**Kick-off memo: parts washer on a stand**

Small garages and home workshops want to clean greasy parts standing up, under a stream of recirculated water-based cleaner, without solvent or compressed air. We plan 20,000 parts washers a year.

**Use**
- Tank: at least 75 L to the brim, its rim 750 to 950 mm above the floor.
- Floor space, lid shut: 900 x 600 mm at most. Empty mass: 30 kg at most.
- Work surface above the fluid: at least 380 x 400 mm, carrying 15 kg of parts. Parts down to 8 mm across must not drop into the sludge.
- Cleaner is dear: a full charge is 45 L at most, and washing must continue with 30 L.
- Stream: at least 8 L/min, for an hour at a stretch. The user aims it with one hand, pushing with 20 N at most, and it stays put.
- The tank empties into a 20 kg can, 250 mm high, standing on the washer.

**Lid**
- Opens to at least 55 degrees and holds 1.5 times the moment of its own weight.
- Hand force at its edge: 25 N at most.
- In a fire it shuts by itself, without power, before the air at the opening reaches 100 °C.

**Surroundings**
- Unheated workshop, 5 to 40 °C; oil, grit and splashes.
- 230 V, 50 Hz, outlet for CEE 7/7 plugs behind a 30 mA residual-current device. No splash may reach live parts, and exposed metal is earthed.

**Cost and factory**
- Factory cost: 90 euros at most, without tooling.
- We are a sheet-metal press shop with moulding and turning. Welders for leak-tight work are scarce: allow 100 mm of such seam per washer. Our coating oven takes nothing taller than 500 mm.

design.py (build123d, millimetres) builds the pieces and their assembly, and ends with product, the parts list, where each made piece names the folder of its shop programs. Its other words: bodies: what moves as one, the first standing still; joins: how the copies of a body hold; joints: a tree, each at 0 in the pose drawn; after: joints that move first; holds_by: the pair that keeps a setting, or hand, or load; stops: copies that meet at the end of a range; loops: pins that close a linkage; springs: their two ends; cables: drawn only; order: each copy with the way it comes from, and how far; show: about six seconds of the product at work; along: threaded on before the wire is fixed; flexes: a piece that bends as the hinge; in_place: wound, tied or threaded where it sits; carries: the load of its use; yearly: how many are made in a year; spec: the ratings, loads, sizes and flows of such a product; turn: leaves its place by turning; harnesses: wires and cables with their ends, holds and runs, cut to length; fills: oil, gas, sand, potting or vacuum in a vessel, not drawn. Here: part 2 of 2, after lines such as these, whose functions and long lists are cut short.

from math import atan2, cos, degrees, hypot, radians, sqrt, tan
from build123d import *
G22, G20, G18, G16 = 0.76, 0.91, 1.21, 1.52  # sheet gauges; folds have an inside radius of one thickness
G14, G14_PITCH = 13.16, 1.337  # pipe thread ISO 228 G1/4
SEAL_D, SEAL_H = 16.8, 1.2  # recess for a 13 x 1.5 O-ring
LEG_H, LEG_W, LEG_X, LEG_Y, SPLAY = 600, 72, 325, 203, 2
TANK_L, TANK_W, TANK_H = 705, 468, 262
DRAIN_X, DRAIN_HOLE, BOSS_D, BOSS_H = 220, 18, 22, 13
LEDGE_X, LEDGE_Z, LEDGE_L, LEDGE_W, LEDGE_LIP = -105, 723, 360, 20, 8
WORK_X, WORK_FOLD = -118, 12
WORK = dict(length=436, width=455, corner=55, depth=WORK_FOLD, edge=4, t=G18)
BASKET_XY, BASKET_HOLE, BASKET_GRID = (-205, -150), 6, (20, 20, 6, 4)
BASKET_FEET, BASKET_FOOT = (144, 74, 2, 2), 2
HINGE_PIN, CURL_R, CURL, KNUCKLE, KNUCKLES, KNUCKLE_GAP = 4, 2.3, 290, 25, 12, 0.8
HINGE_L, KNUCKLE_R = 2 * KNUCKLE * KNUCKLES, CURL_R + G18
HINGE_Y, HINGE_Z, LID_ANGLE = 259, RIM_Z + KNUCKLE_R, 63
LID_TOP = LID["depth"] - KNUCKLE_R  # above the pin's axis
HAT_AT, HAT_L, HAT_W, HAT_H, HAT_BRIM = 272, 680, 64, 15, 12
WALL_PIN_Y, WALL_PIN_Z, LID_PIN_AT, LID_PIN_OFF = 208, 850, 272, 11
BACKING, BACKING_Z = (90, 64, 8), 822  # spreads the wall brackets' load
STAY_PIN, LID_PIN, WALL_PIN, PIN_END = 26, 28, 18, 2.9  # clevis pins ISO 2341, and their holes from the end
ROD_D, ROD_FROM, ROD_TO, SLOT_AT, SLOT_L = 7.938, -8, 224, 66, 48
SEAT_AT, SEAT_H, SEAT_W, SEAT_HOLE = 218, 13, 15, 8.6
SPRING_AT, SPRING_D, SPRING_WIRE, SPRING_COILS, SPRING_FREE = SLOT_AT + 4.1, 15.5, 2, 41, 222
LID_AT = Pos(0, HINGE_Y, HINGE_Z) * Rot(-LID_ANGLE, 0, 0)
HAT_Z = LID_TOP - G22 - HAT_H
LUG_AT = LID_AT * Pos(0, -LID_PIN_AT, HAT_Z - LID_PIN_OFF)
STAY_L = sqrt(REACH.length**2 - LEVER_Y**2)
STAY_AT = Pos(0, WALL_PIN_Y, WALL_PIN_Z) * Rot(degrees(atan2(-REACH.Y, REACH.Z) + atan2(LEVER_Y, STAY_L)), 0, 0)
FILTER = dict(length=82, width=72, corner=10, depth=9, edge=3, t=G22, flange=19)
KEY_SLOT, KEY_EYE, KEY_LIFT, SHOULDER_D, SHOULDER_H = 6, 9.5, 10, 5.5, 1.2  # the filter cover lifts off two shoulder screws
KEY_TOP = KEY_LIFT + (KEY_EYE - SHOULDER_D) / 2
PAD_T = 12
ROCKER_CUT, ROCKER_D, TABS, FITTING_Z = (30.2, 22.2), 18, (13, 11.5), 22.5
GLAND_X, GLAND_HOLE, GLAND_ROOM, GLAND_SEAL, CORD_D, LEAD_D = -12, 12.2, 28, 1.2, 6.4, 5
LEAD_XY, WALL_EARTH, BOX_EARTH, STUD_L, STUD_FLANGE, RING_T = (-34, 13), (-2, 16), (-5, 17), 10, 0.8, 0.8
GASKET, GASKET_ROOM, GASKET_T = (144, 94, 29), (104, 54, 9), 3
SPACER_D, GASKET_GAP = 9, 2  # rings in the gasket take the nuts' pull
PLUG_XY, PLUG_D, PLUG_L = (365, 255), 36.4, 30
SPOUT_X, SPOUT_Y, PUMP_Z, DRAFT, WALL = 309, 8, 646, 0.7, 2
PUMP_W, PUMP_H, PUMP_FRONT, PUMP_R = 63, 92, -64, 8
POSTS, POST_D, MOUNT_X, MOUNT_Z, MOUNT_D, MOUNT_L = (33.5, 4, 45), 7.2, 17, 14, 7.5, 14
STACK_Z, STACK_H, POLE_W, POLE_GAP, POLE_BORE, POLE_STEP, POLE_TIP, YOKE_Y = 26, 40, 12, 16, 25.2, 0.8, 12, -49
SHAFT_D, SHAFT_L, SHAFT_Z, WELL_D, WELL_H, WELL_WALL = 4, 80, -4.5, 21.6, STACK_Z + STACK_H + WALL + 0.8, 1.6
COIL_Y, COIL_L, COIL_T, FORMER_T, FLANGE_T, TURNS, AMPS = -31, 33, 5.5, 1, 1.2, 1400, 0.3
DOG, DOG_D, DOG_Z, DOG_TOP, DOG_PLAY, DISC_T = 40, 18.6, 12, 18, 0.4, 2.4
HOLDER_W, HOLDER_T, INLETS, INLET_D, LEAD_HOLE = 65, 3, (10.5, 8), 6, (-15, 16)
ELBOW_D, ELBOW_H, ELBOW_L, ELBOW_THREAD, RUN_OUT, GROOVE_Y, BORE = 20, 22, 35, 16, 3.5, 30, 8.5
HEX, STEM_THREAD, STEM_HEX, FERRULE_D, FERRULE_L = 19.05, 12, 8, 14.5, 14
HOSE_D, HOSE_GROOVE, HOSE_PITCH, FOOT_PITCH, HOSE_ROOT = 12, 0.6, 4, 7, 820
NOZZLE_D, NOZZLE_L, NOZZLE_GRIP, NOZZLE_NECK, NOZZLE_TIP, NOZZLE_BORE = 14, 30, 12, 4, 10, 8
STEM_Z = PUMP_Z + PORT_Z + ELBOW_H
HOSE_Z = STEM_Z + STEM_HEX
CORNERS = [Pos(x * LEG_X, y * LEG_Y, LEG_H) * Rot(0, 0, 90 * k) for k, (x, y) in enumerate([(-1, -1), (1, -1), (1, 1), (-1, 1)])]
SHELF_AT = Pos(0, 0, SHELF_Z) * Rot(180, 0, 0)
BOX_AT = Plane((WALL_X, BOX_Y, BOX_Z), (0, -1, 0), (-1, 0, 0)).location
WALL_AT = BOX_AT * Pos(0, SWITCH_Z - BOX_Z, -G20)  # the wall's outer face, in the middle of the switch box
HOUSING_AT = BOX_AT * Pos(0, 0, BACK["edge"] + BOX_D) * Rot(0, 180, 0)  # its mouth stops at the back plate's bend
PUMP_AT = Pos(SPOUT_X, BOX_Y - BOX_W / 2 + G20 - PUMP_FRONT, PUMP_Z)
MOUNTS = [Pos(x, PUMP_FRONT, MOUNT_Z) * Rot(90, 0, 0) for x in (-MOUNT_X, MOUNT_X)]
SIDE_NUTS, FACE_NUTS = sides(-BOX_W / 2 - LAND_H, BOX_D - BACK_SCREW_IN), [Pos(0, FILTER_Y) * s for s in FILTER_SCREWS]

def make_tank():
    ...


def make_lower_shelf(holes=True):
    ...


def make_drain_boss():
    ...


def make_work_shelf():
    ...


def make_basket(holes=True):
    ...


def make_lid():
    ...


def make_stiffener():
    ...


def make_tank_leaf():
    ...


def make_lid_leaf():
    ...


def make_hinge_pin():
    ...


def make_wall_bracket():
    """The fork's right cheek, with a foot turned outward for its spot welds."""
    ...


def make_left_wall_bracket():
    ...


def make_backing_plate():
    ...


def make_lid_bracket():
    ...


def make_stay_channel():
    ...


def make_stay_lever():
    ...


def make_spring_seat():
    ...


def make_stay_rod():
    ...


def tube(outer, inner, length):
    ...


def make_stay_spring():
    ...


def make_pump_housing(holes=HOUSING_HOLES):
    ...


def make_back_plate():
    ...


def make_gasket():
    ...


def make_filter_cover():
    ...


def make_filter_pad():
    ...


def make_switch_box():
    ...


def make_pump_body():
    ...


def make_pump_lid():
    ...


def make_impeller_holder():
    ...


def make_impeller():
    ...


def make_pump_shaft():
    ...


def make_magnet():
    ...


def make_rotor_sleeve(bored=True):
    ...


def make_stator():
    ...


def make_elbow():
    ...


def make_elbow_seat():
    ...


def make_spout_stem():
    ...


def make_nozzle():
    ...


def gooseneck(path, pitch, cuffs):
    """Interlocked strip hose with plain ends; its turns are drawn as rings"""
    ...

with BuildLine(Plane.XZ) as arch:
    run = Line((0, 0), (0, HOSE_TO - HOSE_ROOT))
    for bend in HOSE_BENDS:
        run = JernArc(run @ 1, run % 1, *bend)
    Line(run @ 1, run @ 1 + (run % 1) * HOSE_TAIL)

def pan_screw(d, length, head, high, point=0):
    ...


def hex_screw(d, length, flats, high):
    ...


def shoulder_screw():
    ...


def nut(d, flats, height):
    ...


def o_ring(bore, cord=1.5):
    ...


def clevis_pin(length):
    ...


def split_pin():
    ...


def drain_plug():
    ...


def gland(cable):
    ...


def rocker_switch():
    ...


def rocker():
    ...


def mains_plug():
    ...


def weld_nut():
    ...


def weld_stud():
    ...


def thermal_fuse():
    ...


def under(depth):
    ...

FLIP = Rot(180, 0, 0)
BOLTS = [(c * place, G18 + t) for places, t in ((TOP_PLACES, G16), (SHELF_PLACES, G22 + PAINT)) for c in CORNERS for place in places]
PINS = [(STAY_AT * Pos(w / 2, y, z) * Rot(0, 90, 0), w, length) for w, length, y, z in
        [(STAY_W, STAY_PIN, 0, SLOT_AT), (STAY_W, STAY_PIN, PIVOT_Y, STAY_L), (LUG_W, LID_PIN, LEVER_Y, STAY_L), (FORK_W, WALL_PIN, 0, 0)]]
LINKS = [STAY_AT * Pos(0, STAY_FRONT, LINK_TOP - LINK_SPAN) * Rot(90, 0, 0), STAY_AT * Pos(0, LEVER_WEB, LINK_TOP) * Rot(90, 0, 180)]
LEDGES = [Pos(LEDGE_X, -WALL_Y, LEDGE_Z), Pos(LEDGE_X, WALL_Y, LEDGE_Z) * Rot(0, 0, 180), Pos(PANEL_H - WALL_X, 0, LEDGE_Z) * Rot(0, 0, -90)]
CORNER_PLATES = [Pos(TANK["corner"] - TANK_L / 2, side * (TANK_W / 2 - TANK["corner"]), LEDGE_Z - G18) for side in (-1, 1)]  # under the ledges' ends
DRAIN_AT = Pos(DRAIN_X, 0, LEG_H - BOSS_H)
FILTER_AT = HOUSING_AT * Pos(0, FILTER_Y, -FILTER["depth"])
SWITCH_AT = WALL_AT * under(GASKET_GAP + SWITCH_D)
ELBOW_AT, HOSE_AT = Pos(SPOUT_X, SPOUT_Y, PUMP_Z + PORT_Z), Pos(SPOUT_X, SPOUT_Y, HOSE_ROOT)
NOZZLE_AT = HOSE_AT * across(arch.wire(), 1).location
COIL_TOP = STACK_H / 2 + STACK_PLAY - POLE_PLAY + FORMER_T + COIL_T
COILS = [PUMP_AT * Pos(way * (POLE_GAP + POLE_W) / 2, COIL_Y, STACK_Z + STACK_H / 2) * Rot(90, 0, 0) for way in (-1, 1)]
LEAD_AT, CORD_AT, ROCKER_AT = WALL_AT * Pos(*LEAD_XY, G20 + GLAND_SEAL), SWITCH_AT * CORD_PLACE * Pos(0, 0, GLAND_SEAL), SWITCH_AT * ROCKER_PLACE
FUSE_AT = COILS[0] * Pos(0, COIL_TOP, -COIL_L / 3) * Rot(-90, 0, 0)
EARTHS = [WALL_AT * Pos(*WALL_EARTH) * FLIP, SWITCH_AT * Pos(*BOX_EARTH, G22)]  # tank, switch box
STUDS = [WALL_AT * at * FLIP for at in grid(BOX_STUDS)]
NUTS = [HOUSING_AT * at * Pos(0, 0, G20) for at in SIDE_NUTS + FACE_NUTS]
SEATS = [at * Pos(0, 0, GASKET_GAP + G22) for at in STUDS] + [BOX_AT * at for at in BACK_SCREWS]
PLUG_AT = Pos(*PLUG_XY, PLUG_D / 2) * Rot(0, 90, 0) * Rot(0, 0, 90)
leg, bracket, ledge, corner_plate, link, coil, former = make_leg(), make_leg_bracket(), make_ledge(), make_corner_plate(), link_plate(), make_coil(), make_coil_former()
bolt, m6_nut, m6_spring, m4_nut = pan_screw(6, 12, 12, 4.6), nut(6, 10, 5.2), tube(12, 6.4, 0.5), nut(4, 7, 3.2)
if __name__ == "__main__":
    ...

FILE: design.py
    link_screw, cover_screw, pump_screw, mount_screw = pan_screw(4, 8, 8, 3.1), hex_screw(4, 8, 7, 2.8), pan_screw(2.9, 9.5, 5.5, 2.4, 1), pan_screw(3.5, 13, 6.6, 2.9, 1.2)
    pin, pin_washer, cotter, seal, lock_washer = clevis_pin(STAY_PIN), tube(10, 5.3, 1), split_pin(), o_ring(13), tube(8, 4.3, 0.5)
    square_nut, gland_nut, lock_nut, stud = weld_nut(), nut(12, 17, 5), nut(4, 7, 5), weld_stud()
    filter_screw, spacer, gland_seal = shoulder_screw(), tube(SPACER_D, 6, GASKET_GAP), tube(15, 12, 1.5)
    assembly = Compound(children=[
        Pos(0, 0, LEG_H) * make_tank(),  # Tank-1
        *[c * bracket for c in CORNERS],  # Leg bracket
        *[at * ledge for at in LEDGES],  # Ledge
        *[at * corner_plate for at in CORNER_PLATES],  # Corner plate
        Pos(DRAIN_X, 0, LEG_H) * make_drain_boss(),  # Drain boss-1
        DRAIN_AT * FLIP * drain_plug(),  # Drain plug-1
        *[at * seal for at in (DRAIN_AT * Pos(0, 0, SEAL_H / 2), Pos(SPOUT_X, SPOUT_Y, STEM_Z - SEAL_H / 2))],  # Port seal
        *[c * leg for c in CORNERS],  # Leg
        SHELF_AT * make_lower_shelf(),  # Lower shelf-1
        *[at * bolt for at, grip in BOLTS],  # Stand screw
        *[at * under(grip + 0.5) * m6_spring for at, grip in BOLTS],  # Spring washer
        *[at * under(grip + 0.5) * FLIP * m6_nut for at, grip in BOLTS],  # Stand nut
        Pos(WORK_X, 0, LEDGE_Z + WORK_FOLD) * FLIP * make_work_shelf(),  # Work shelf-1
        Pos(*BASKET_XY, LEDGE_Z + WORK_FOLD + BASKET_FOOT) * make_basket(),  # Basket-1
        Pos(0, HINGE_Y, HINGE_Z) * make_tank_leaf(),  # Tank leaf-1
        Pos(KNUCKLE_GAP / 2, HINGE_Y, HINGE_Z) * Rot(0, 90, 0) * make_hinge_pin(),  # Hinge pin-1
        LID_AT * Rot(-90, 0, 0) * Rot(0, 180, 0) * make_lid_leaf(),  # Lid leaf-1
        LID_AT * Pos(0, -HINGE_Y, LID_TOP) * FLIP * make_lid(),  # Lid-1
        LID_AT * Pos(0, -HAT_AT, HAT_Z) * make_stiffener(),  # Stiffener-1
        LUG_AT * Rot(90, 0, 0) * make_lid_bracket(),  # Lid bracket-1
        Pos(0, WALL_PIN_Y, WALL_PIN_Z) * make_wall_bracket(),  # Wall bracket-1
        Pos(0, WALL_PIN_Y, WALL_PIN_Z) * make_left_wall_bracket(),  # Left wall bracket-1
        Pos(0, TANK_W / 2, BACKING_Z) * Rot(-90, 0, 0) * make_backing_plate(),  # Backing plate-1
        STAY_AT * make_stay_rod(),  # Stay rod-1
        STAY_AT * make_stay_channel(),  # Stay channel-1
        STAY_AT * Pos(0, 0, SEAT_AT) * Rot(90, 0, 0) * make_spring_seat(),  # Spring seat-1
        STAY_AT * Pos(0, 0, SPRING_AT) * make_stay_spring(),  # Stay spring-1
        STAY_AT * Pos(0, 0, SPRING_AT - 1.6) * tube(16, 8.4, 1.6),  # Rod washer-1
        STAY_AT * Pos(0, 0, STAY_L) * make_stay_lever(),  # Stay lever-1
        *[at * link for at in LINKS],  # Link plate
        *[at * Pos(0, 0, G22) * link_screw for at in LINKS],  # Link screw
        *[at * under(G18) * FLIP * lock_nut for at in LINKS],  # Link nut
        *[at * pin for at, grip, length in PINS[:2]],  # Stay pin
        PINS[2][0] * clevis_pin(LID_PIN),  # Lid pin-1
        PINS[3][0] * clevis_pin(WALL_PIN),  # Wall pin-1
        *[at * under(grip + 1.1) * pin_washer for at, grip, length in PINS],  # Pin washer
        *[at * under(length - PIN_END) * cotter for at, grip, length in PINS],  # Split pin
        BOX_AT * make_back_plate(),  # Back plate-1
        *[at * square_nut for at in NUTS],  # Weld nut
        HOUSING_AT * make_pump_housing(),  # Pump housing-1
        FILTER_AT * make_filter_cover(),  # Filter cover-1
        FILTER_AT * Pos(0, 0, (FILTER["depth"] + G22 - PAD_T) / 2) * make_filter_pad(),  # Filter pad-1
        *[HOUSING_AT * at * FLIP * filter_screw for at in FACE_NUTS],  # Filter screw
        *[at * lock_washer for at in SEATS],  # Lock washer
        *[at * Pos(0, 0, 0.5) * cover_screw for at in SEATS[4:]],  # Cover screw
        PUMP_AT * make_pump_body(),  # Pump body-1
        PUMP_AT * Pos(0, 0, PUMP_H) * make_pump_lid(),  # Pump lid-1
        PUMP_AT * make_stator(),  # Stator-1
        *[at * former for at in COILS],  # Coil former
        *[at * coil for at in COILS],  # Coil
        FUSE_AT * thermal_fuse(),  # Thermal fuse-1
        PUMP_AT * Pos(0, 0, SHAFT_Z) * make_pump_shaft(),  # Pump shaft-1
        PUMP_AT * make_magnet(),  # Magnet-1
        PUMP_AT * make_rotor_sleeve(),  # Rotor sleeve-1
        PUMP_AT * make_impeller(),  # Impeller-1
        PUMP_AT * Pos(0, 0, WALL) * tube(9, 4.3, 0.8),  # Thrust washer-1
        PUMP_AT * make_impeller_holder(),  # Impeller holder-1
        PUMP_AT * under(SEAL_H / 2) * o_ring(57),  # Chamber seal-1
        *[PUMP_AT * at * under(HOLDER_T) * FLIP * pump_screw for at in PolarLocations(*POSTS)],  # Pump screw
        *[PUMP_AT * at * Pos(0, 0, G20 + G16) * mount_screw for at in MOUNTS],  # Mount screw
        ELBOW_AT * make_elbow(),  # Elbow-1
        ELBOW_AT * Pos(0, GROOVE_Y) * Rot(90, 0, 0) * o_ring(11),  # Elbow seal-1
        ELBOW_AT * make_elbow_seat(),  # Elbow seat-1
        Pos(SPOUT_X, SPOUT_Y, STEM_Z) * make_spout_stem(),  # Spout stem-1
        Pos(SPOUT_X, SPOUT_Y, HOSE_Z) * gooseneck(Line((0, 0, 0), (0, 0, HOSE_ROOT - HOSE_Z)), FOOT_PITCH, (FERRULE_L + 1, 0.5)),  # Gooseneck foot-1
        HOSE_AT * gooseneck(arch.wire(), HOSE_PITCH, (1, NOZZLE_GRIP + 1)),  # Gooseneck-1
        NOZZLE_AT * make_nozzle(),  # Nozzle-1
        SWITCH_AT * make_switch_box(),  # Switch box-1
        WALL_AT * under((GASKET_GAP + GASKET_T) / 2) * make_gasket(),  # Gasket-1
        *[at * stud for at in STUDS],  # Box stud
        *[at * spacer for at in STUDS],  # Spacer
        *[at * Pos(0, 0, 0.5) * m4_nut for at in SEATS[:4]],  # Box nut
        ROCKER_AT * rocker_switch(),  # Switch-1
        ROCKER_AT * rocker(),  # Rocker-1
        CORD_AT * gland(CORD_D),  # Cord gland-1
        LEAD_AT * gland(LEAD_D),  # Lead gland-1
        *[at * under((GLAND_SEAL + 1.5) / 2) * gland_seal for at in (CORD_AT, LEAD_AT)],  # Gland seal
        *[at * under(GLAND_SEAL + t) * FLIP * gland_nut for at, t in ((CORD_AT, G22), (LEAD_AT, G20))],  # Gland nut
        *[at * stud for at in EARTHS],  # Earth stud
        *[at * Pos(0, 0, STUD_FLANGE + RING_T) * lock_washer for at in EARTHS],  # Earth washer
        *[at * Pos(0, 0, STUD_FLANGE + RING_T + 0.5) * m4_nut for at in EARTHS],  # Earth nut
        PLUG_AT * mains_plug(),  # Mains plug-1
    ])

RED, ZINC, BLACK = "#8f1418 paint", "zinc steel", "black plastic"
X, Z = [1, 0, 0], [0, 0, 1]


def made(material, finish, *names, **words):
    return {n: {"folder": n.lower().replace(" ", "_"), "material": material, "finish": finish, **words} for n in names}


def bought(name, material, finish, **words):
    return {"bought": name, "material": material, "finish": finish, **words}


def thread(male, d, pitch, start, end):
    return {"threads": [{"male": male, "d": d, "pitch": pitch, "from": [0, 0, start], "to": [0, 0, end]}]}


def copies(name, *numbers):
    return [f"{name}-{n}" for n in numbers]


def xyz(at, x=0, y=0, z=0):
    return [round(v, 3) for v in (at * Pos(x, y, z)).position]


def way(at, x=0, y=0, z=1):
    return [round(v, 5) for v in (at * Pos(x, y, z)).position - at.position]


def put(names, come, travel, **words):
    return {"put": [names] if isinstance(names, str) else names, "from": come, "travel": travel, **words}


def bolted(*numbers):
    """Screw, spring washer and nut at these places of the stand."""
    return [put(f"{name}-{n}", way(BOLTS[n - 1][0], z=side), 14 if side > 0 else 90) for n in numbers for name, side in (("Stand screw", 1), ("Spring washer", -1), ("Stand nut", -1))]


def pinned(pin, n):
    return [{"put": [pin], "path": [[30, 0, 0], [0, -150, 0], [0, -350, 100]]}, put(f"Pin washer-{n}", [-1, 0, 0], 8), {"put": [f"Split pin-{n}"], "in_place": "opened"}]


def earthed(n):
    return [put(f"{name}-{n}", way(EARTHS[n - 1]), 50) for name in ("Earth washer", "Earth nut")]


def leg_steps(n, come):
    return [put(f"Leg-{n}", come, 100), *bolted(*(k + 4 * (n - 1) for k in (1, 2, 3, 4)))]


def end(on, by, at, word="out"):
    return {"on": on, "by": by, "at": xyz(at), word: way(at)}


def lead(coil, y):
    return end(f"Coil-{coil}", "solder", COILS[coil - 1] * Pos(0, COIL_TOP, -y) * Rot(-90, 0, 0))


def spade(load, pole):
    return end("Switch-1", "spade 6.3", ROCKER_AT * Pos(load * TABS[0] / 2, pole * TABS[1] / 2, -ROCKER_D) * FLIP) | {"row": X}


def ring(n, out):
    return {"on": f"Earth stud-{n}", "by": "ring M4", "at": xyz(EARTHS[n - 1], z=STUD_FLANGE), "out": out, "row": way(EARTHS[n - 1])}


FILL = 38
CORD_WAY = [[385, 140, 680], [395, 240, 580], [395, 290, 300], [395, 320, 40], [410, 430, 3], [400, 600, 3], [480, 720, 3], [600, 680, 3], [600, 520, 3], [510, 380, 3]]
LEAD_WAY = [[292, 95, 785], [285, 60, 805], [280, 95, 828]]  # slack, so that the housing can be taken off
STOWED, THROW = 113, 22  # the spout bent down into the tank; the rocker pressed on
UP_STAY, BACK_STAY = way(STAY_AT), way(STAY_AT, 0, 1, 0)
LEFT, DOWNWARD, FRONT, REAR = [-1, 0, 0], [0, 0, -1], [0, -1, 0], [0, 1, 0]

product = {
    "name": "Parts washer on a stand, 76 L",
    "yearly": 20000,
    "pieces": {
        **made("steel DC01", RED, "Tank", "Leg", "Leg bracket", "Lower shelf", "Ledge", "Corner plate", "Work shelf", "Basket", "Lid", "Stiffener", "Tank leaf", "Lid leaf", "Lid bracket",
               "Wall bracket", "Left wall bracket", "Backing plate", "Back plate", "Pump housing", "Filter cover", "Switch box", "Elbow seat"),
        **made("mild steel S235", RED, "Drain boss", **thread(False, G14, G14_PITCH, -BOSS_H, G20)),
        **made("cold-heading steel C10C", ZINC, "Hinge pin", set=True),
        **made("steel DC01", ZINC, "Stay channel", "Stay lever", "Spring seat"),
        **made("steel C45", ZINC, "Stay rod"),
        **made("spring steel", ZINC, "Stay spring"),
        **made("foam", "black foam", "Filter pad", "Gasket"),  # open-cell polyester for the pad, closed-cell nitrile sponge for the gasket
        **made("PBT-GF30 V0", BLACK, "Pump body", "Pump lid", "Impeller holder"),
        **made("PBT-GF30 V0", "white plastic", "Coil former"),
        **made("stainless steel 316", "stainless steel", "Pump shaft"),
        **made("acetal (POM)", "white plastic", "Impeller", "Rotor sleeve"),
        **made("electrical steel M400-50A", "grey paint", "Stator"),
        **made("copper winding", "copper", "Coil"),
        **made("PP-GF30", BLACK, "Elbow", **thread(False, G14, G14_PITCH, ELBOW_H - RUN_OUT, ELBOW_H - ELBOW_THREAD)),
        **made("brass C360", "chrome", "Spout stem", **thread(True, G14, G14_PITCH, 0, -STEM_THREAD)),
        **made("brass C360", "chrome", "Nozzle"),
        **{name: {"bought": size} for name, size in {
            "Stand screw": "ISO7045 M6x12", "Spring washer": "DIN137 M6", "Stand nut": "ISO4032 M6", "Rod washer": "ISO7089 M8", "Pin washer": "ISO7089 M5",
            "Link screw": "ISO7045 M4x8", "Link nut": "ISO10511 M4", "Earth nut": "ISO4032 M4", "Box nut": "ISO4032 M4",
            "Thrust washer": "NYLON M4", "Cord gland": "GLAND M12", "Lead gland": "GLAND M12"}.items()},
        "Link plate": bought("half of a fusible link UL 33, 74 C, 200 N continuous, holes at 42", "brass C260", "tin"),
        "Spacer": bought("spacer ring 6 x 9 x 2", "stainless steel 304", "stainless steel"),
        **dict.fromkeys(("Earth stud", "Box stud"), bought("weld stud ISO 13918 PT M4x10", "steel", "copper", **thread(True, 4, 0.7, STUD_FLANGE, STUD_L))),
        **dict.fromkeys(("Earth washer", "Lock washer"), bought("serrated lock washer DIN 6798 A 4.3", "stainless steel 304", "stainless steel")),
        "Pump screw": bought("TAPPING 2.9x9.5", "stainless steel 304", "stainless steel"),
        "Mount screw": bought("TAPPING 3.5x13", "stainless steel 304", "stainless steel"),
        "Cover screw": bought("ISO4017 M4x8", "stainless steel 304", "stainless steel"),
        "Filter screw": bought("shoulder screw DIN 923 M4, shoulder 1.2", "stainless steel 304", "stainless steel", **thread(True, 4, 0.7, 0, -5)),
        "Gland seal": bought("gland sealing washer M12, 12 x 15 x 1.5", "rubber NBR", "black rubber"),
        "Port seal": bought("ORING 13x1.5", "rubber NBR", "black rubber"),
        "Elbow seal": bought("ORING 11x1.5", "rubber NBR", "black rubber"),
        "Chamber seal": bought("ORING 57x1.5", "rubber NBR", "black rubber"),
        "Drain plug": bought("screw plug DIN 910 G1/4 A", "steel", ZINC, **thread(True, G14, G14_PITCH, 0, -12)),
        "Stay pin": bought("clevis pin ISO 2341 5x26", "steel", ZINC),
        "Lid pin": bought("clevis pin ISO 2341 5x28", "steel", ZINC),
        "Wall pin": bought("clevis pin ISO 2341 5x18", "steel", ZINC),
        "Split pin": bought("split pin ISO 1234 1.2x10", "steel", ZINC),
        "Weld nut": bought("square weld nut DIN 928 M4", "stainless steel 304", "stainless steel", **thread(False, 4, 0.7, 0, 3.5)),
        "Gland nut": bought("gland locknut M12x1.5", "PA6", BLACK, **thread(False, 12, 1.5, 0, 5)),
        "Magnet": bought("ferrite ring magnet 19 x 8 x 40, two poles across", "ferrite magnet", "dark grey paint", grams=46),
        "Thermal fuse": bought("radial thermal fuse 130 C, 250 V 2 A", "bakelite", BLACK),
        **dict.fromkeys(("Gooseneck foot", "Gooseneck"), bought("stay-put gooseneck hose, 12 mm, sealed", "stainless steel 304", "chrome")),
        "Switch": bought("two-pole rocker switch with lamp, sealed to the panel IP65, 250 V 16 A", "PA6", BLACK),
        "Rocker": bought("two-pole rocker switch with lamp, sealed to the panel IP65, 250 V 16 A", "PC", "red plastic"),
        "Mains plug": bought("moulded mains plug CEE 7/7, 250 V 16 A", "PVC", BLACK),
    },
    "bodies": {
        "frame": ["Tank-1"],
        "lid": ["Lid-1", "Stiffener-1", "Lid bracket-1", "Lid leaf-1", "Lid pin-1", "Pin washer-3", "Split pin-3"],
        "rod": ["Stay rod-1", "Rod washer-1", "Stay pin-1", "Pin washer-1", "Split pin-1"],
        # the lever is fast in the stay only until the link parts
        "stay": ["Stay channel-1", "Spring seat-1", "Stay lever-1", "Stay spring-1", *(c for n in ("Link plate", "Link screw", "Link nut") for c in copies(n, 1, 2)),
                 "Stay pin-2", "Pin washer-2", "Split pin-2"],
        "rotor": ["Rotor sleeve-1", "Magnet-1"],
        "impeller": ["Impeller-1"],
        "rocker": ["Rocker-1"],
        "filter": ["Filter cover-1", "Filter pad-1"],
        "spout": ["Gooseneck-1", "Nozzle-1"],
    },
    "joins": [
        *[[c, "Tank-1", "weld"] for c in [*copies("Leg bracket", 1, 2, 3, 4), *copies("Ledge", 1, 2, 3), "Tank leaf-1", "Wall bracket-1", "Left wall bracket-1", "Backing plate-1", "Back plate-1"]],  # spot welds
        *[[f"Corner plate-{n}", f"Ledge-{m}", "weld"] for n in (1, 2) for m in (n, 3)],  # spot welds
        ["Drain boss-1", "Tank-1", "weld"],  # a tight seam all round
        ["Stiffener-1", "Lid-1", "weld"], ["Lid leaf-1", "Lid-1", "weld"], ["Lid bracket-1", "Stiffener-1", "weld"], ["Spring seat-1", "Stay channel-1", "weld"],  # spot welds
        *[[f"Weld nut-{n}", "Pump housing-1", "weld"] for n in range(1, 6)],  # projection welds
        *[[c, "Tank-1", "weld"] for c in ["Earth stud-1", *copies("Box stud", 1, 2, 3, 4)]], ["Earth stud-2", "Switch box-1", "weld"],  # stud welds
        ["Hinge pin-1", "Tank leaf-1", "stake"],
        ["Link plate-1", "Link plate-2", "solder"],  # fusible alloy, melts at 74 C
        *[["Work shelf-1", c, "rests"] for c in copies("Ledge", 1, 2, 3)], ["Basket-1", "Work shelf-1", "rests"],
        ["Rotor sleeve-1", "Magnet-1", "overmould"], ["Pump shaft-1", "Pump body-1", "press"],
        *[[f"Coil-{n}", f"Coil former-{n}", "glue"] for n in (1, 2)], *[[f"Coil former-{n}", "Pump body-1", "glue"] for n in (1, 2)],  # varnish; these and the next are set in the potting resin
        *[["Stator-1", f"Coil former-{n}", "glue"] for n in (1, 2)], ["Thermal fuse-1", "Coil-1", "glue"], ["Pump lid-1", "Pump body-1", "glue"],
        ["Gooseneck foot-1", "Spout stem-1", "solder"], ["Nozzle-1", "Gooseneck-1", "solder"],  # sweated into the sockets
        ["Switch-1", "Switch box-1", "snap"],
    ],
    "joints": [
        {"name": "lid", "type": "hinge", "on": "frame", "moves": "lid", "at": xyz(LID_AT), "axis": X, "range": [0, LID_ANGLE], "after": {"spout": STOWED}},
        {"name": "spout", "type": "hinge", "on": "frame", "moves": "spout", "at": xyz(HOSE_AT), "axis": [-4, -5, 4], "range": [0, STOWED], "flexes": "Gooseneck-1",
         "holds_by": ["Gooseneck-1", "Gooseneck foot-1"]},
        {"name": "stay swing", "type": "hinge", "on": "frame", "moves": "rod", "at": xyz(STAY_AT), "axis": X, "range": [0, 75]},
        {"name": "stay head", "type": "hinge", "on": "lid", "moves": "stay", "at": xyz(LUG_AT), "axis": X, "range": [0, 10]},
        {"name": "rotor", "type": "hinge", "on": "frame", "moves": "rotor", "at": xyz(PUMP_AT, z=STACK_Z), "axis": Z},
        {"name": "free start", "type": "hinge", "on": "rotor", "moves": "impeller", "at": xyz(PUMP_AT, z=DOG_Z), "axis": Z, "range": [0, 360 - 2 * DOG], "holds_by": "load"},
        {"name": "filter", "type": "slide", "on": "frame", "moves": "filter", "at": xyz(FILTER_AT), "axis": Z, "range": [0, KEY_TOP], "holds_by": "hand"},  # raised, it comes off over the screws' heads
        {"name": "switch", "type": "hinge", "on": "frame", "moves": "rocker", "at": xyz(ROCKER_AT), "axis": way(ROCKER_AT, 0, 1, 0), "range": [0, THROW], "holds_by": ["Rocker-1", "Switch-1"]},
    ],
    "loops": [{"between": ["stay", "rod"], "type": "slot", "at": xyz(STAY_AT, z=z), "axis": X, "along": UP_STAY} for z in (SLOT_AT, SEAT_AT)],
    "stops": [
        {"joint": "lid", "at": 0, "between": ["Stay pin-1", "Stay channel-1"]},
        {"joint": "lid", "at": LID_ANGLE, "between": ["Lid-1", "Tank-1"]},
        *[{"joint": "free start", "at": at, "between": ["Impeller-1", "Rotor sleeve-1"]} for at in (0, 360 - 2 * DOG)],
        *[{"joint": "filter", "at": at, "between": ["Filter cover-1", "Filter screw-1"]} for at in (0, KEY_TOP)],
    ],
    "springs": [{"copy": "Stay spring-1", "from": ["rod", xyz(STAY_AT, z=SPRING_AT)], "to": ["stay", xyz(STAY_AT, z=SEAT_AT)]}],
    "order": [
        {"put": ["Tank-1"]},
        put([*copies("Leg bracket", 1, 2, 3, 4), "Drain boss-1"], DOWNWARD, 20),
        *[{"put": [c], "path": [off, [0, 0, 260]]} for c, off in (("Ledge-1", [0, 20, 0]), ("Ledge-2", [0, -20, 0]), ("Ledge-3", [20, 0, 0]), ("Back plate-1", [-20, 0, 0]),
                                                                  ("Wall bracket-1", [0, -10, 0]), ("Left wall bracket-1", [0, -10, 0]))],
        *[{"put": [f"Corner plate-{n}"], "path": [[0, 0, -10], [30, y, 0], [0, 0, 260]]} for n, y in ((1, 30), (2, -30))],
        put("Tank leaf-1", Z, 20), {"put": ["Backing plate-1"], "path": [[0, 10, 0], [0, 0, -20], [0, 40, 0]]}, put(["Earth stud-1", *copies("Box stud", 1, 2, 3, 4)], X, 30),
        {"group": "lid", "steps": [{"put": ["Stiffener-1"]}, put("Lid bracket-1", way(LID_AT, z=-1), 20), put("Lid-1", way(LID_AT), 30), put("Lid leaf-1", way(LID_AT, 0, 1, 1), 30)]},
        put("@lid", way(LID_AT, 0, -1, 1), 60),  # tank and lid are coated by now
        put("Hinge pin-1", X, HINGE_L + 10),
        *leg_steps(1, LEFT), *leg_steps(4, LEFT),
        put("Lower shelf-1", X, 100),
        *leg_steps(2, X), *leg_steps(3, X), *bolted(*range(17, 25)),
        put("Port seal-1", DOWNWARD, 10), put("Drain plug-1", DOWNWARD, 15),
        {"group": "stay", "steps": [
            {"put": ["Stay channel-1"]}, put("Spring seat-1", BACK_STAY, 25), put("Stay lever-1", UP_STAY, 25), *pinned("Stay pin-2", 2),
            {"group": "link", "steps": [{"put": ["Link plate-1"]}, put("Link plate-2", way(LINKS[0]), 5)]},  # it is bought soldered
            put("@link", way(LINKS[0]), 10), put(copies("Link screw", 1, 2), way(LINKS[0]), 10), put("Link nut-1", BACK_STAY, 25), {"put": ["Link nut-2"], "path": [way(STAY_AT, 0, 7, 0), way(STAY_AT, z=20)]},
            put("Stay spring-1", BACK_STAY, 25), put("Rod washer-1", BACK_STAY, 25),  # a jig shuts the channel's open side and squeezes the spring by its washer
            put("Stay rod-1", way(STAY_AT, z=-1), 180), *pinned("Stay pin-1", 1)]},
        {"put": ["@stay"], "path": [way(LINKS[0], z=60), [0, 0, 60], [0, -500, 0]]}, *pinned("Lid pin-1", 3), *pinned("Wall pin-1", 4),
        {"group": "pump", "steps": [
            {"put": ["Pump body-1"]}, put("Pump shaft-1", DOWNWARD, SHAFT_L),
            *[{"group": f"coil {n}", "steps": [{"put": [f"Coil former-{n}"]}, {"put": [f"Coil-{n}"], "in_place": "wound"}]} for n in (1, 2)],
            {"group": "stator", "steps": [{"put": ["Stator-1"]}, put("@coil 1", REAR, 65), put("@coil 2", REAR, 65), put("Thermal fuse-1", Z, 10)]},
            put("@stator", Z, 80), put("Pump lid-1", Z, 10),  # the resin is now poured through the lid, and cured
            {"group": "rotor", "steps": [{"put": ["Magnet-1"]}, put("Rotor sleeve-1", DOWNWARD, 50)]},  # moulded through the magnet
            put("@rotor", DOWNWARD, 75), put("Impeller-1", DOWNWARD, 25), put("Thrust washer-1", DOWNWARD, 10), put("Chamber seal-1", DOWNWARD, 8),
            put("Impeller holder-1", DOWNWARD, 10), put(copies("Pump screw", 1, 2, 3, 4), DOWNWARD, 12)]},
        {"group": "pump box", "steps": [
            {"put": ["Pump housing-1"]}, *[{"put": [f"Weld nut-{n}"], "path": [way(NUTS[n - 1], z=10), [90, 0, 0]]} for n in range(1, 6)], put(copies("Filter screw", 1, 2), LEFT, 10),
            {"put": ["@pump"], "path": [[0, 8, 0], [90, 0, 0]]},
            {"group": "elbow", "steps": [{"put": ["Elbow-1"]}, put("Elbow seal-1", REAR, 8)]}, put("@elbow", FRONT, 20),
            put("Elbow seat-1", Z, 35), put(copies("Mount screw", 1, 2), FRONT, 15)]},
        *[{"put": [c], "path": [[-40, 0, 0], [0, 0, 100]]} for c in ("Gland seal-2", "Lead gland-1")], put("Gland nut-2", X, 30),
        {"put": ["@pump box"], "path": [[-40, 0, 0], [0, -180, 0], [0, 0, 260]]},
        *[put(c, FRONT, 12) for n in (1, 2) for c in (f"Lock washer-{n + 4}", f"Cover screw-{n}")],
        *[{"put": [c], "path": [[0, 10, 0], [0, 0, 70], [0, -200, 0]]} for c in ("Lock washer-7", "Cover screw-3")],
        {"group": "filter", "steps": [{"put": ["Filter cover-1"]}, put("Filter pad-1", X, 15)]}, {"put": ["@filter"], "path": [[0, 0, KEY_LIFT], [-20, 0, 0], [0, 0, 240]]},
        put("Gasket-1", X, 30), put(copies("Spacer", 1, 2, 3, 4), X, 30), *earthed(1),  # tightened on the cord's earth ring while the switch box is held beside it
        {"group": "switch box", "steps": [{"put": ["Switch box-1"]}, put("Earth stud-2", LEFT, 50), put(["Switch-1", "Rocker-1"], way(ROCKER_AT), 30), put("Gland seal-1", DOWNWARD, 5),
                                          put("Cord gland-1", DOWNWARD, 12), put("Mains plug-1", X, 30), put("Gland nut-1", Z, 10), *earthed(2)]},  # the plug comes on its cord
        put("@switch box", X, 30), *[put(copies(name, 1, 2, 3, 4), X, 12) for name in ("Lock washer", "Box nut")],
        {"put": ["Work shelf-1"], "turn": {"at": [0, WORK["width"] / 2, LEDGE_Z], "axis": X, "angle": -25}, "path": [[0, 0, 12], [0, -540, 270]]}, put("Basket-1", Z, 140),
        {"group": "spout", "steps": [{"put": ["Gooseneck foot-1", "Gooseneck-1"]}, put("Spout stem-1", DOWNWARD, 16), put("Nozzle-1", way(NOZZLE_AT), 14)]},
        put("Port seal-2", Z, 5), {"put": ["@spout"], "path": [[0, 0, 15], [0, -150, 0], [0, 0, 250]]},  # screwed in by its hexagon, and bent afterwards
    ],
    "harnesses": [
        {"name": "Pump lead", "after": "@stator",
         "ends": {"coil 1": lead(1, -2), "coil 2": lead(2, 8), "fuse": end("Thermal fuse-1", "lead", FUSE_AT * Pos(0, 3.15, 1.25) * Rot(-90, 0, 0)) | {"row": X, "pitch": 3.5},
                  "pump": end("Pump lid-1", "strip", PUMP_AT * Pos(*LEAD_HOLE, PUMP_H - 3), "along"), "box": end("Lead gland-1", "strip", LEAD_AT * under(10), "along"),
                  "L": spade(1, 1), "N": spade(1, -1)},
         "holds": {"collar": {"by": "Pump lid-1", "at": xyz(PUMP_AT, *LEAD_HOLE, PUMP_H + 4), "along": Z},
                   "gland": {"by": "Lead gland-1", "at": xyz(LEAD_AT, z=12), "along": way(LEAD_AT)}},
         "runs": [["pump", 42, "fuse"], ["fuse", 40, "coil 1"], ["pump", 60, "coil 2"], ["pump", 7, "collar", 200, *LEAD_WAY, "gland", 22, "box"], ["box", 100, "L"], ["box", 100, "N"]],
         "cables": [{"kind": "2x0.5 mains cable", "d": LEAD_D, "from": "pump", "to": "box", "cores": [["L1", "1", "1", "brown", AMPS], ["N1", "2", "2", "blue", AMPS]]}],
         "wires": [["L1", "pump.1", "fuse.1", "0.5 mm2 brown", AMPS], ["L2", "fuse.2", "coil 1.1", "0.5 mm2 brown", AMPS], ["N1", "pump.2", "coil 2.1", "0.5 mm2 blue", AMPS],
                   ["L1", "box.1", "L.1", "0.5 mm2 brown", AMPS], ["N1", "box.2", "N.1", "0.5 mm2 blue", AMPS]]},
        {"name": "Coil link", "after": "@stator", "ends": {"a": lead(1, -12), "b": lead(2, -12)}, "runs": [["a", 38, "b"]], "wires": [["link", "a.1", "b.1", "0.5 mm2 black", AMPS]]},
        {"name": "Mains cord", "after": "Gland nut-1",
         "ends": {"plug": {"on": "Mains plug-1", "drawn": "Mains plug-1", "by": "mould", "at": xyz(PLUG_AT, z=PLUG_L), "out": way(PLUG_AT)},
                  "box": end("Cord gland-1", "strip", CORD_AT * under(10), "along"), "L": spade(-1, 1), "N": spade(-1, -1),
                  "tank earth": ring(1, DOWNWARD), "PE": ring(2, REAR)},
         "holds": {"gland": {"by": "Cord gland-1", "at": xyz(CORD_AT, z=12), "along": Z}},
         "runs": [["box", 22, "gland", 2000, *CORD_WAY, "plug"], ["box", 60, "L"], ["box", 60, "N"], ["box", 95, "PE"], ["PE", 120, "tank earth"]],
         "cables": [{"kind": "3x0.75 mains cable H05RN-F", "d": CORD_D, "from": "plug", "to": "box",
                     "cores": [["L", "1", "1", "brown", AMPS], ["N", "2", "2", "blue", AMPS], ["PE", "3", "3", "green-yellow", 0]]}],
         "wires": [["L", "box.1", "L.1", "0.75 mm2 brown", AMPS], ["N", "box.2", "N.1", "0.75 mm2 blue", AMPS],
                   ["PE", "box.3", "PE.1", "0.75 mm2 green-yellow"], ["PE", "PE.1", "tank earth.1", "0.75 mm2 green-yellow"]]},
    ],
    "show": [{"move": {"switch": THROW}, "seconds": 0.4}, {"light": True, "seconds": 0.2}, {"move": {"rotor": 1440, "spout": 20}, "seconds": 1.6, "steady": True},
             {"move": {"switch": 0, "spout": STOWED}, "seconds": 1}, {"move": {"lid": LID_ANGLE}, "seconds": 1.3}, {"move": {"lid": 0}, "seconds": 1.2}, {"move": {"spout": 0}, "seconds": 0.8}],
    "carries": [{"on": ["Lower shelf-1"], "newtons": 250}, {"on": ["Work shelf-1"], "newtons": 200}],
    "spec": {
        "size": [781, 539, None], "volts": 230, "watts": 30, "grams": 23000 + 1000 * FILL,  # with its working fill
        "mates": [["Drain boss-1", "G1/4 port"], ["Drain plug-1", "G1/4 male"], ["Elbow-1", "G1/4 port"], ["Spout stem-1", "G1/4 male"]],
        "flows": [{"of": "water", "bar": 0.3, "in": xyz(PUMP_AT, INLETS[0], 0, -1), "out": xyz(NOZZLE_AT, z=NOZZLE_L - NOZZLE_GRIP - 2), "bore": 6}],
        "loads": [{"joint": "rotor", "newton_metres": 0.07}, {"in": "Pump body-1", "bar": 0.3}],
    },
    "fills": [{"in": "Tank-1", "of": "water", "litres": FILL}, {"in": "Pump body-1", "of": "epoxy potting", "litres": 0.25}],
}
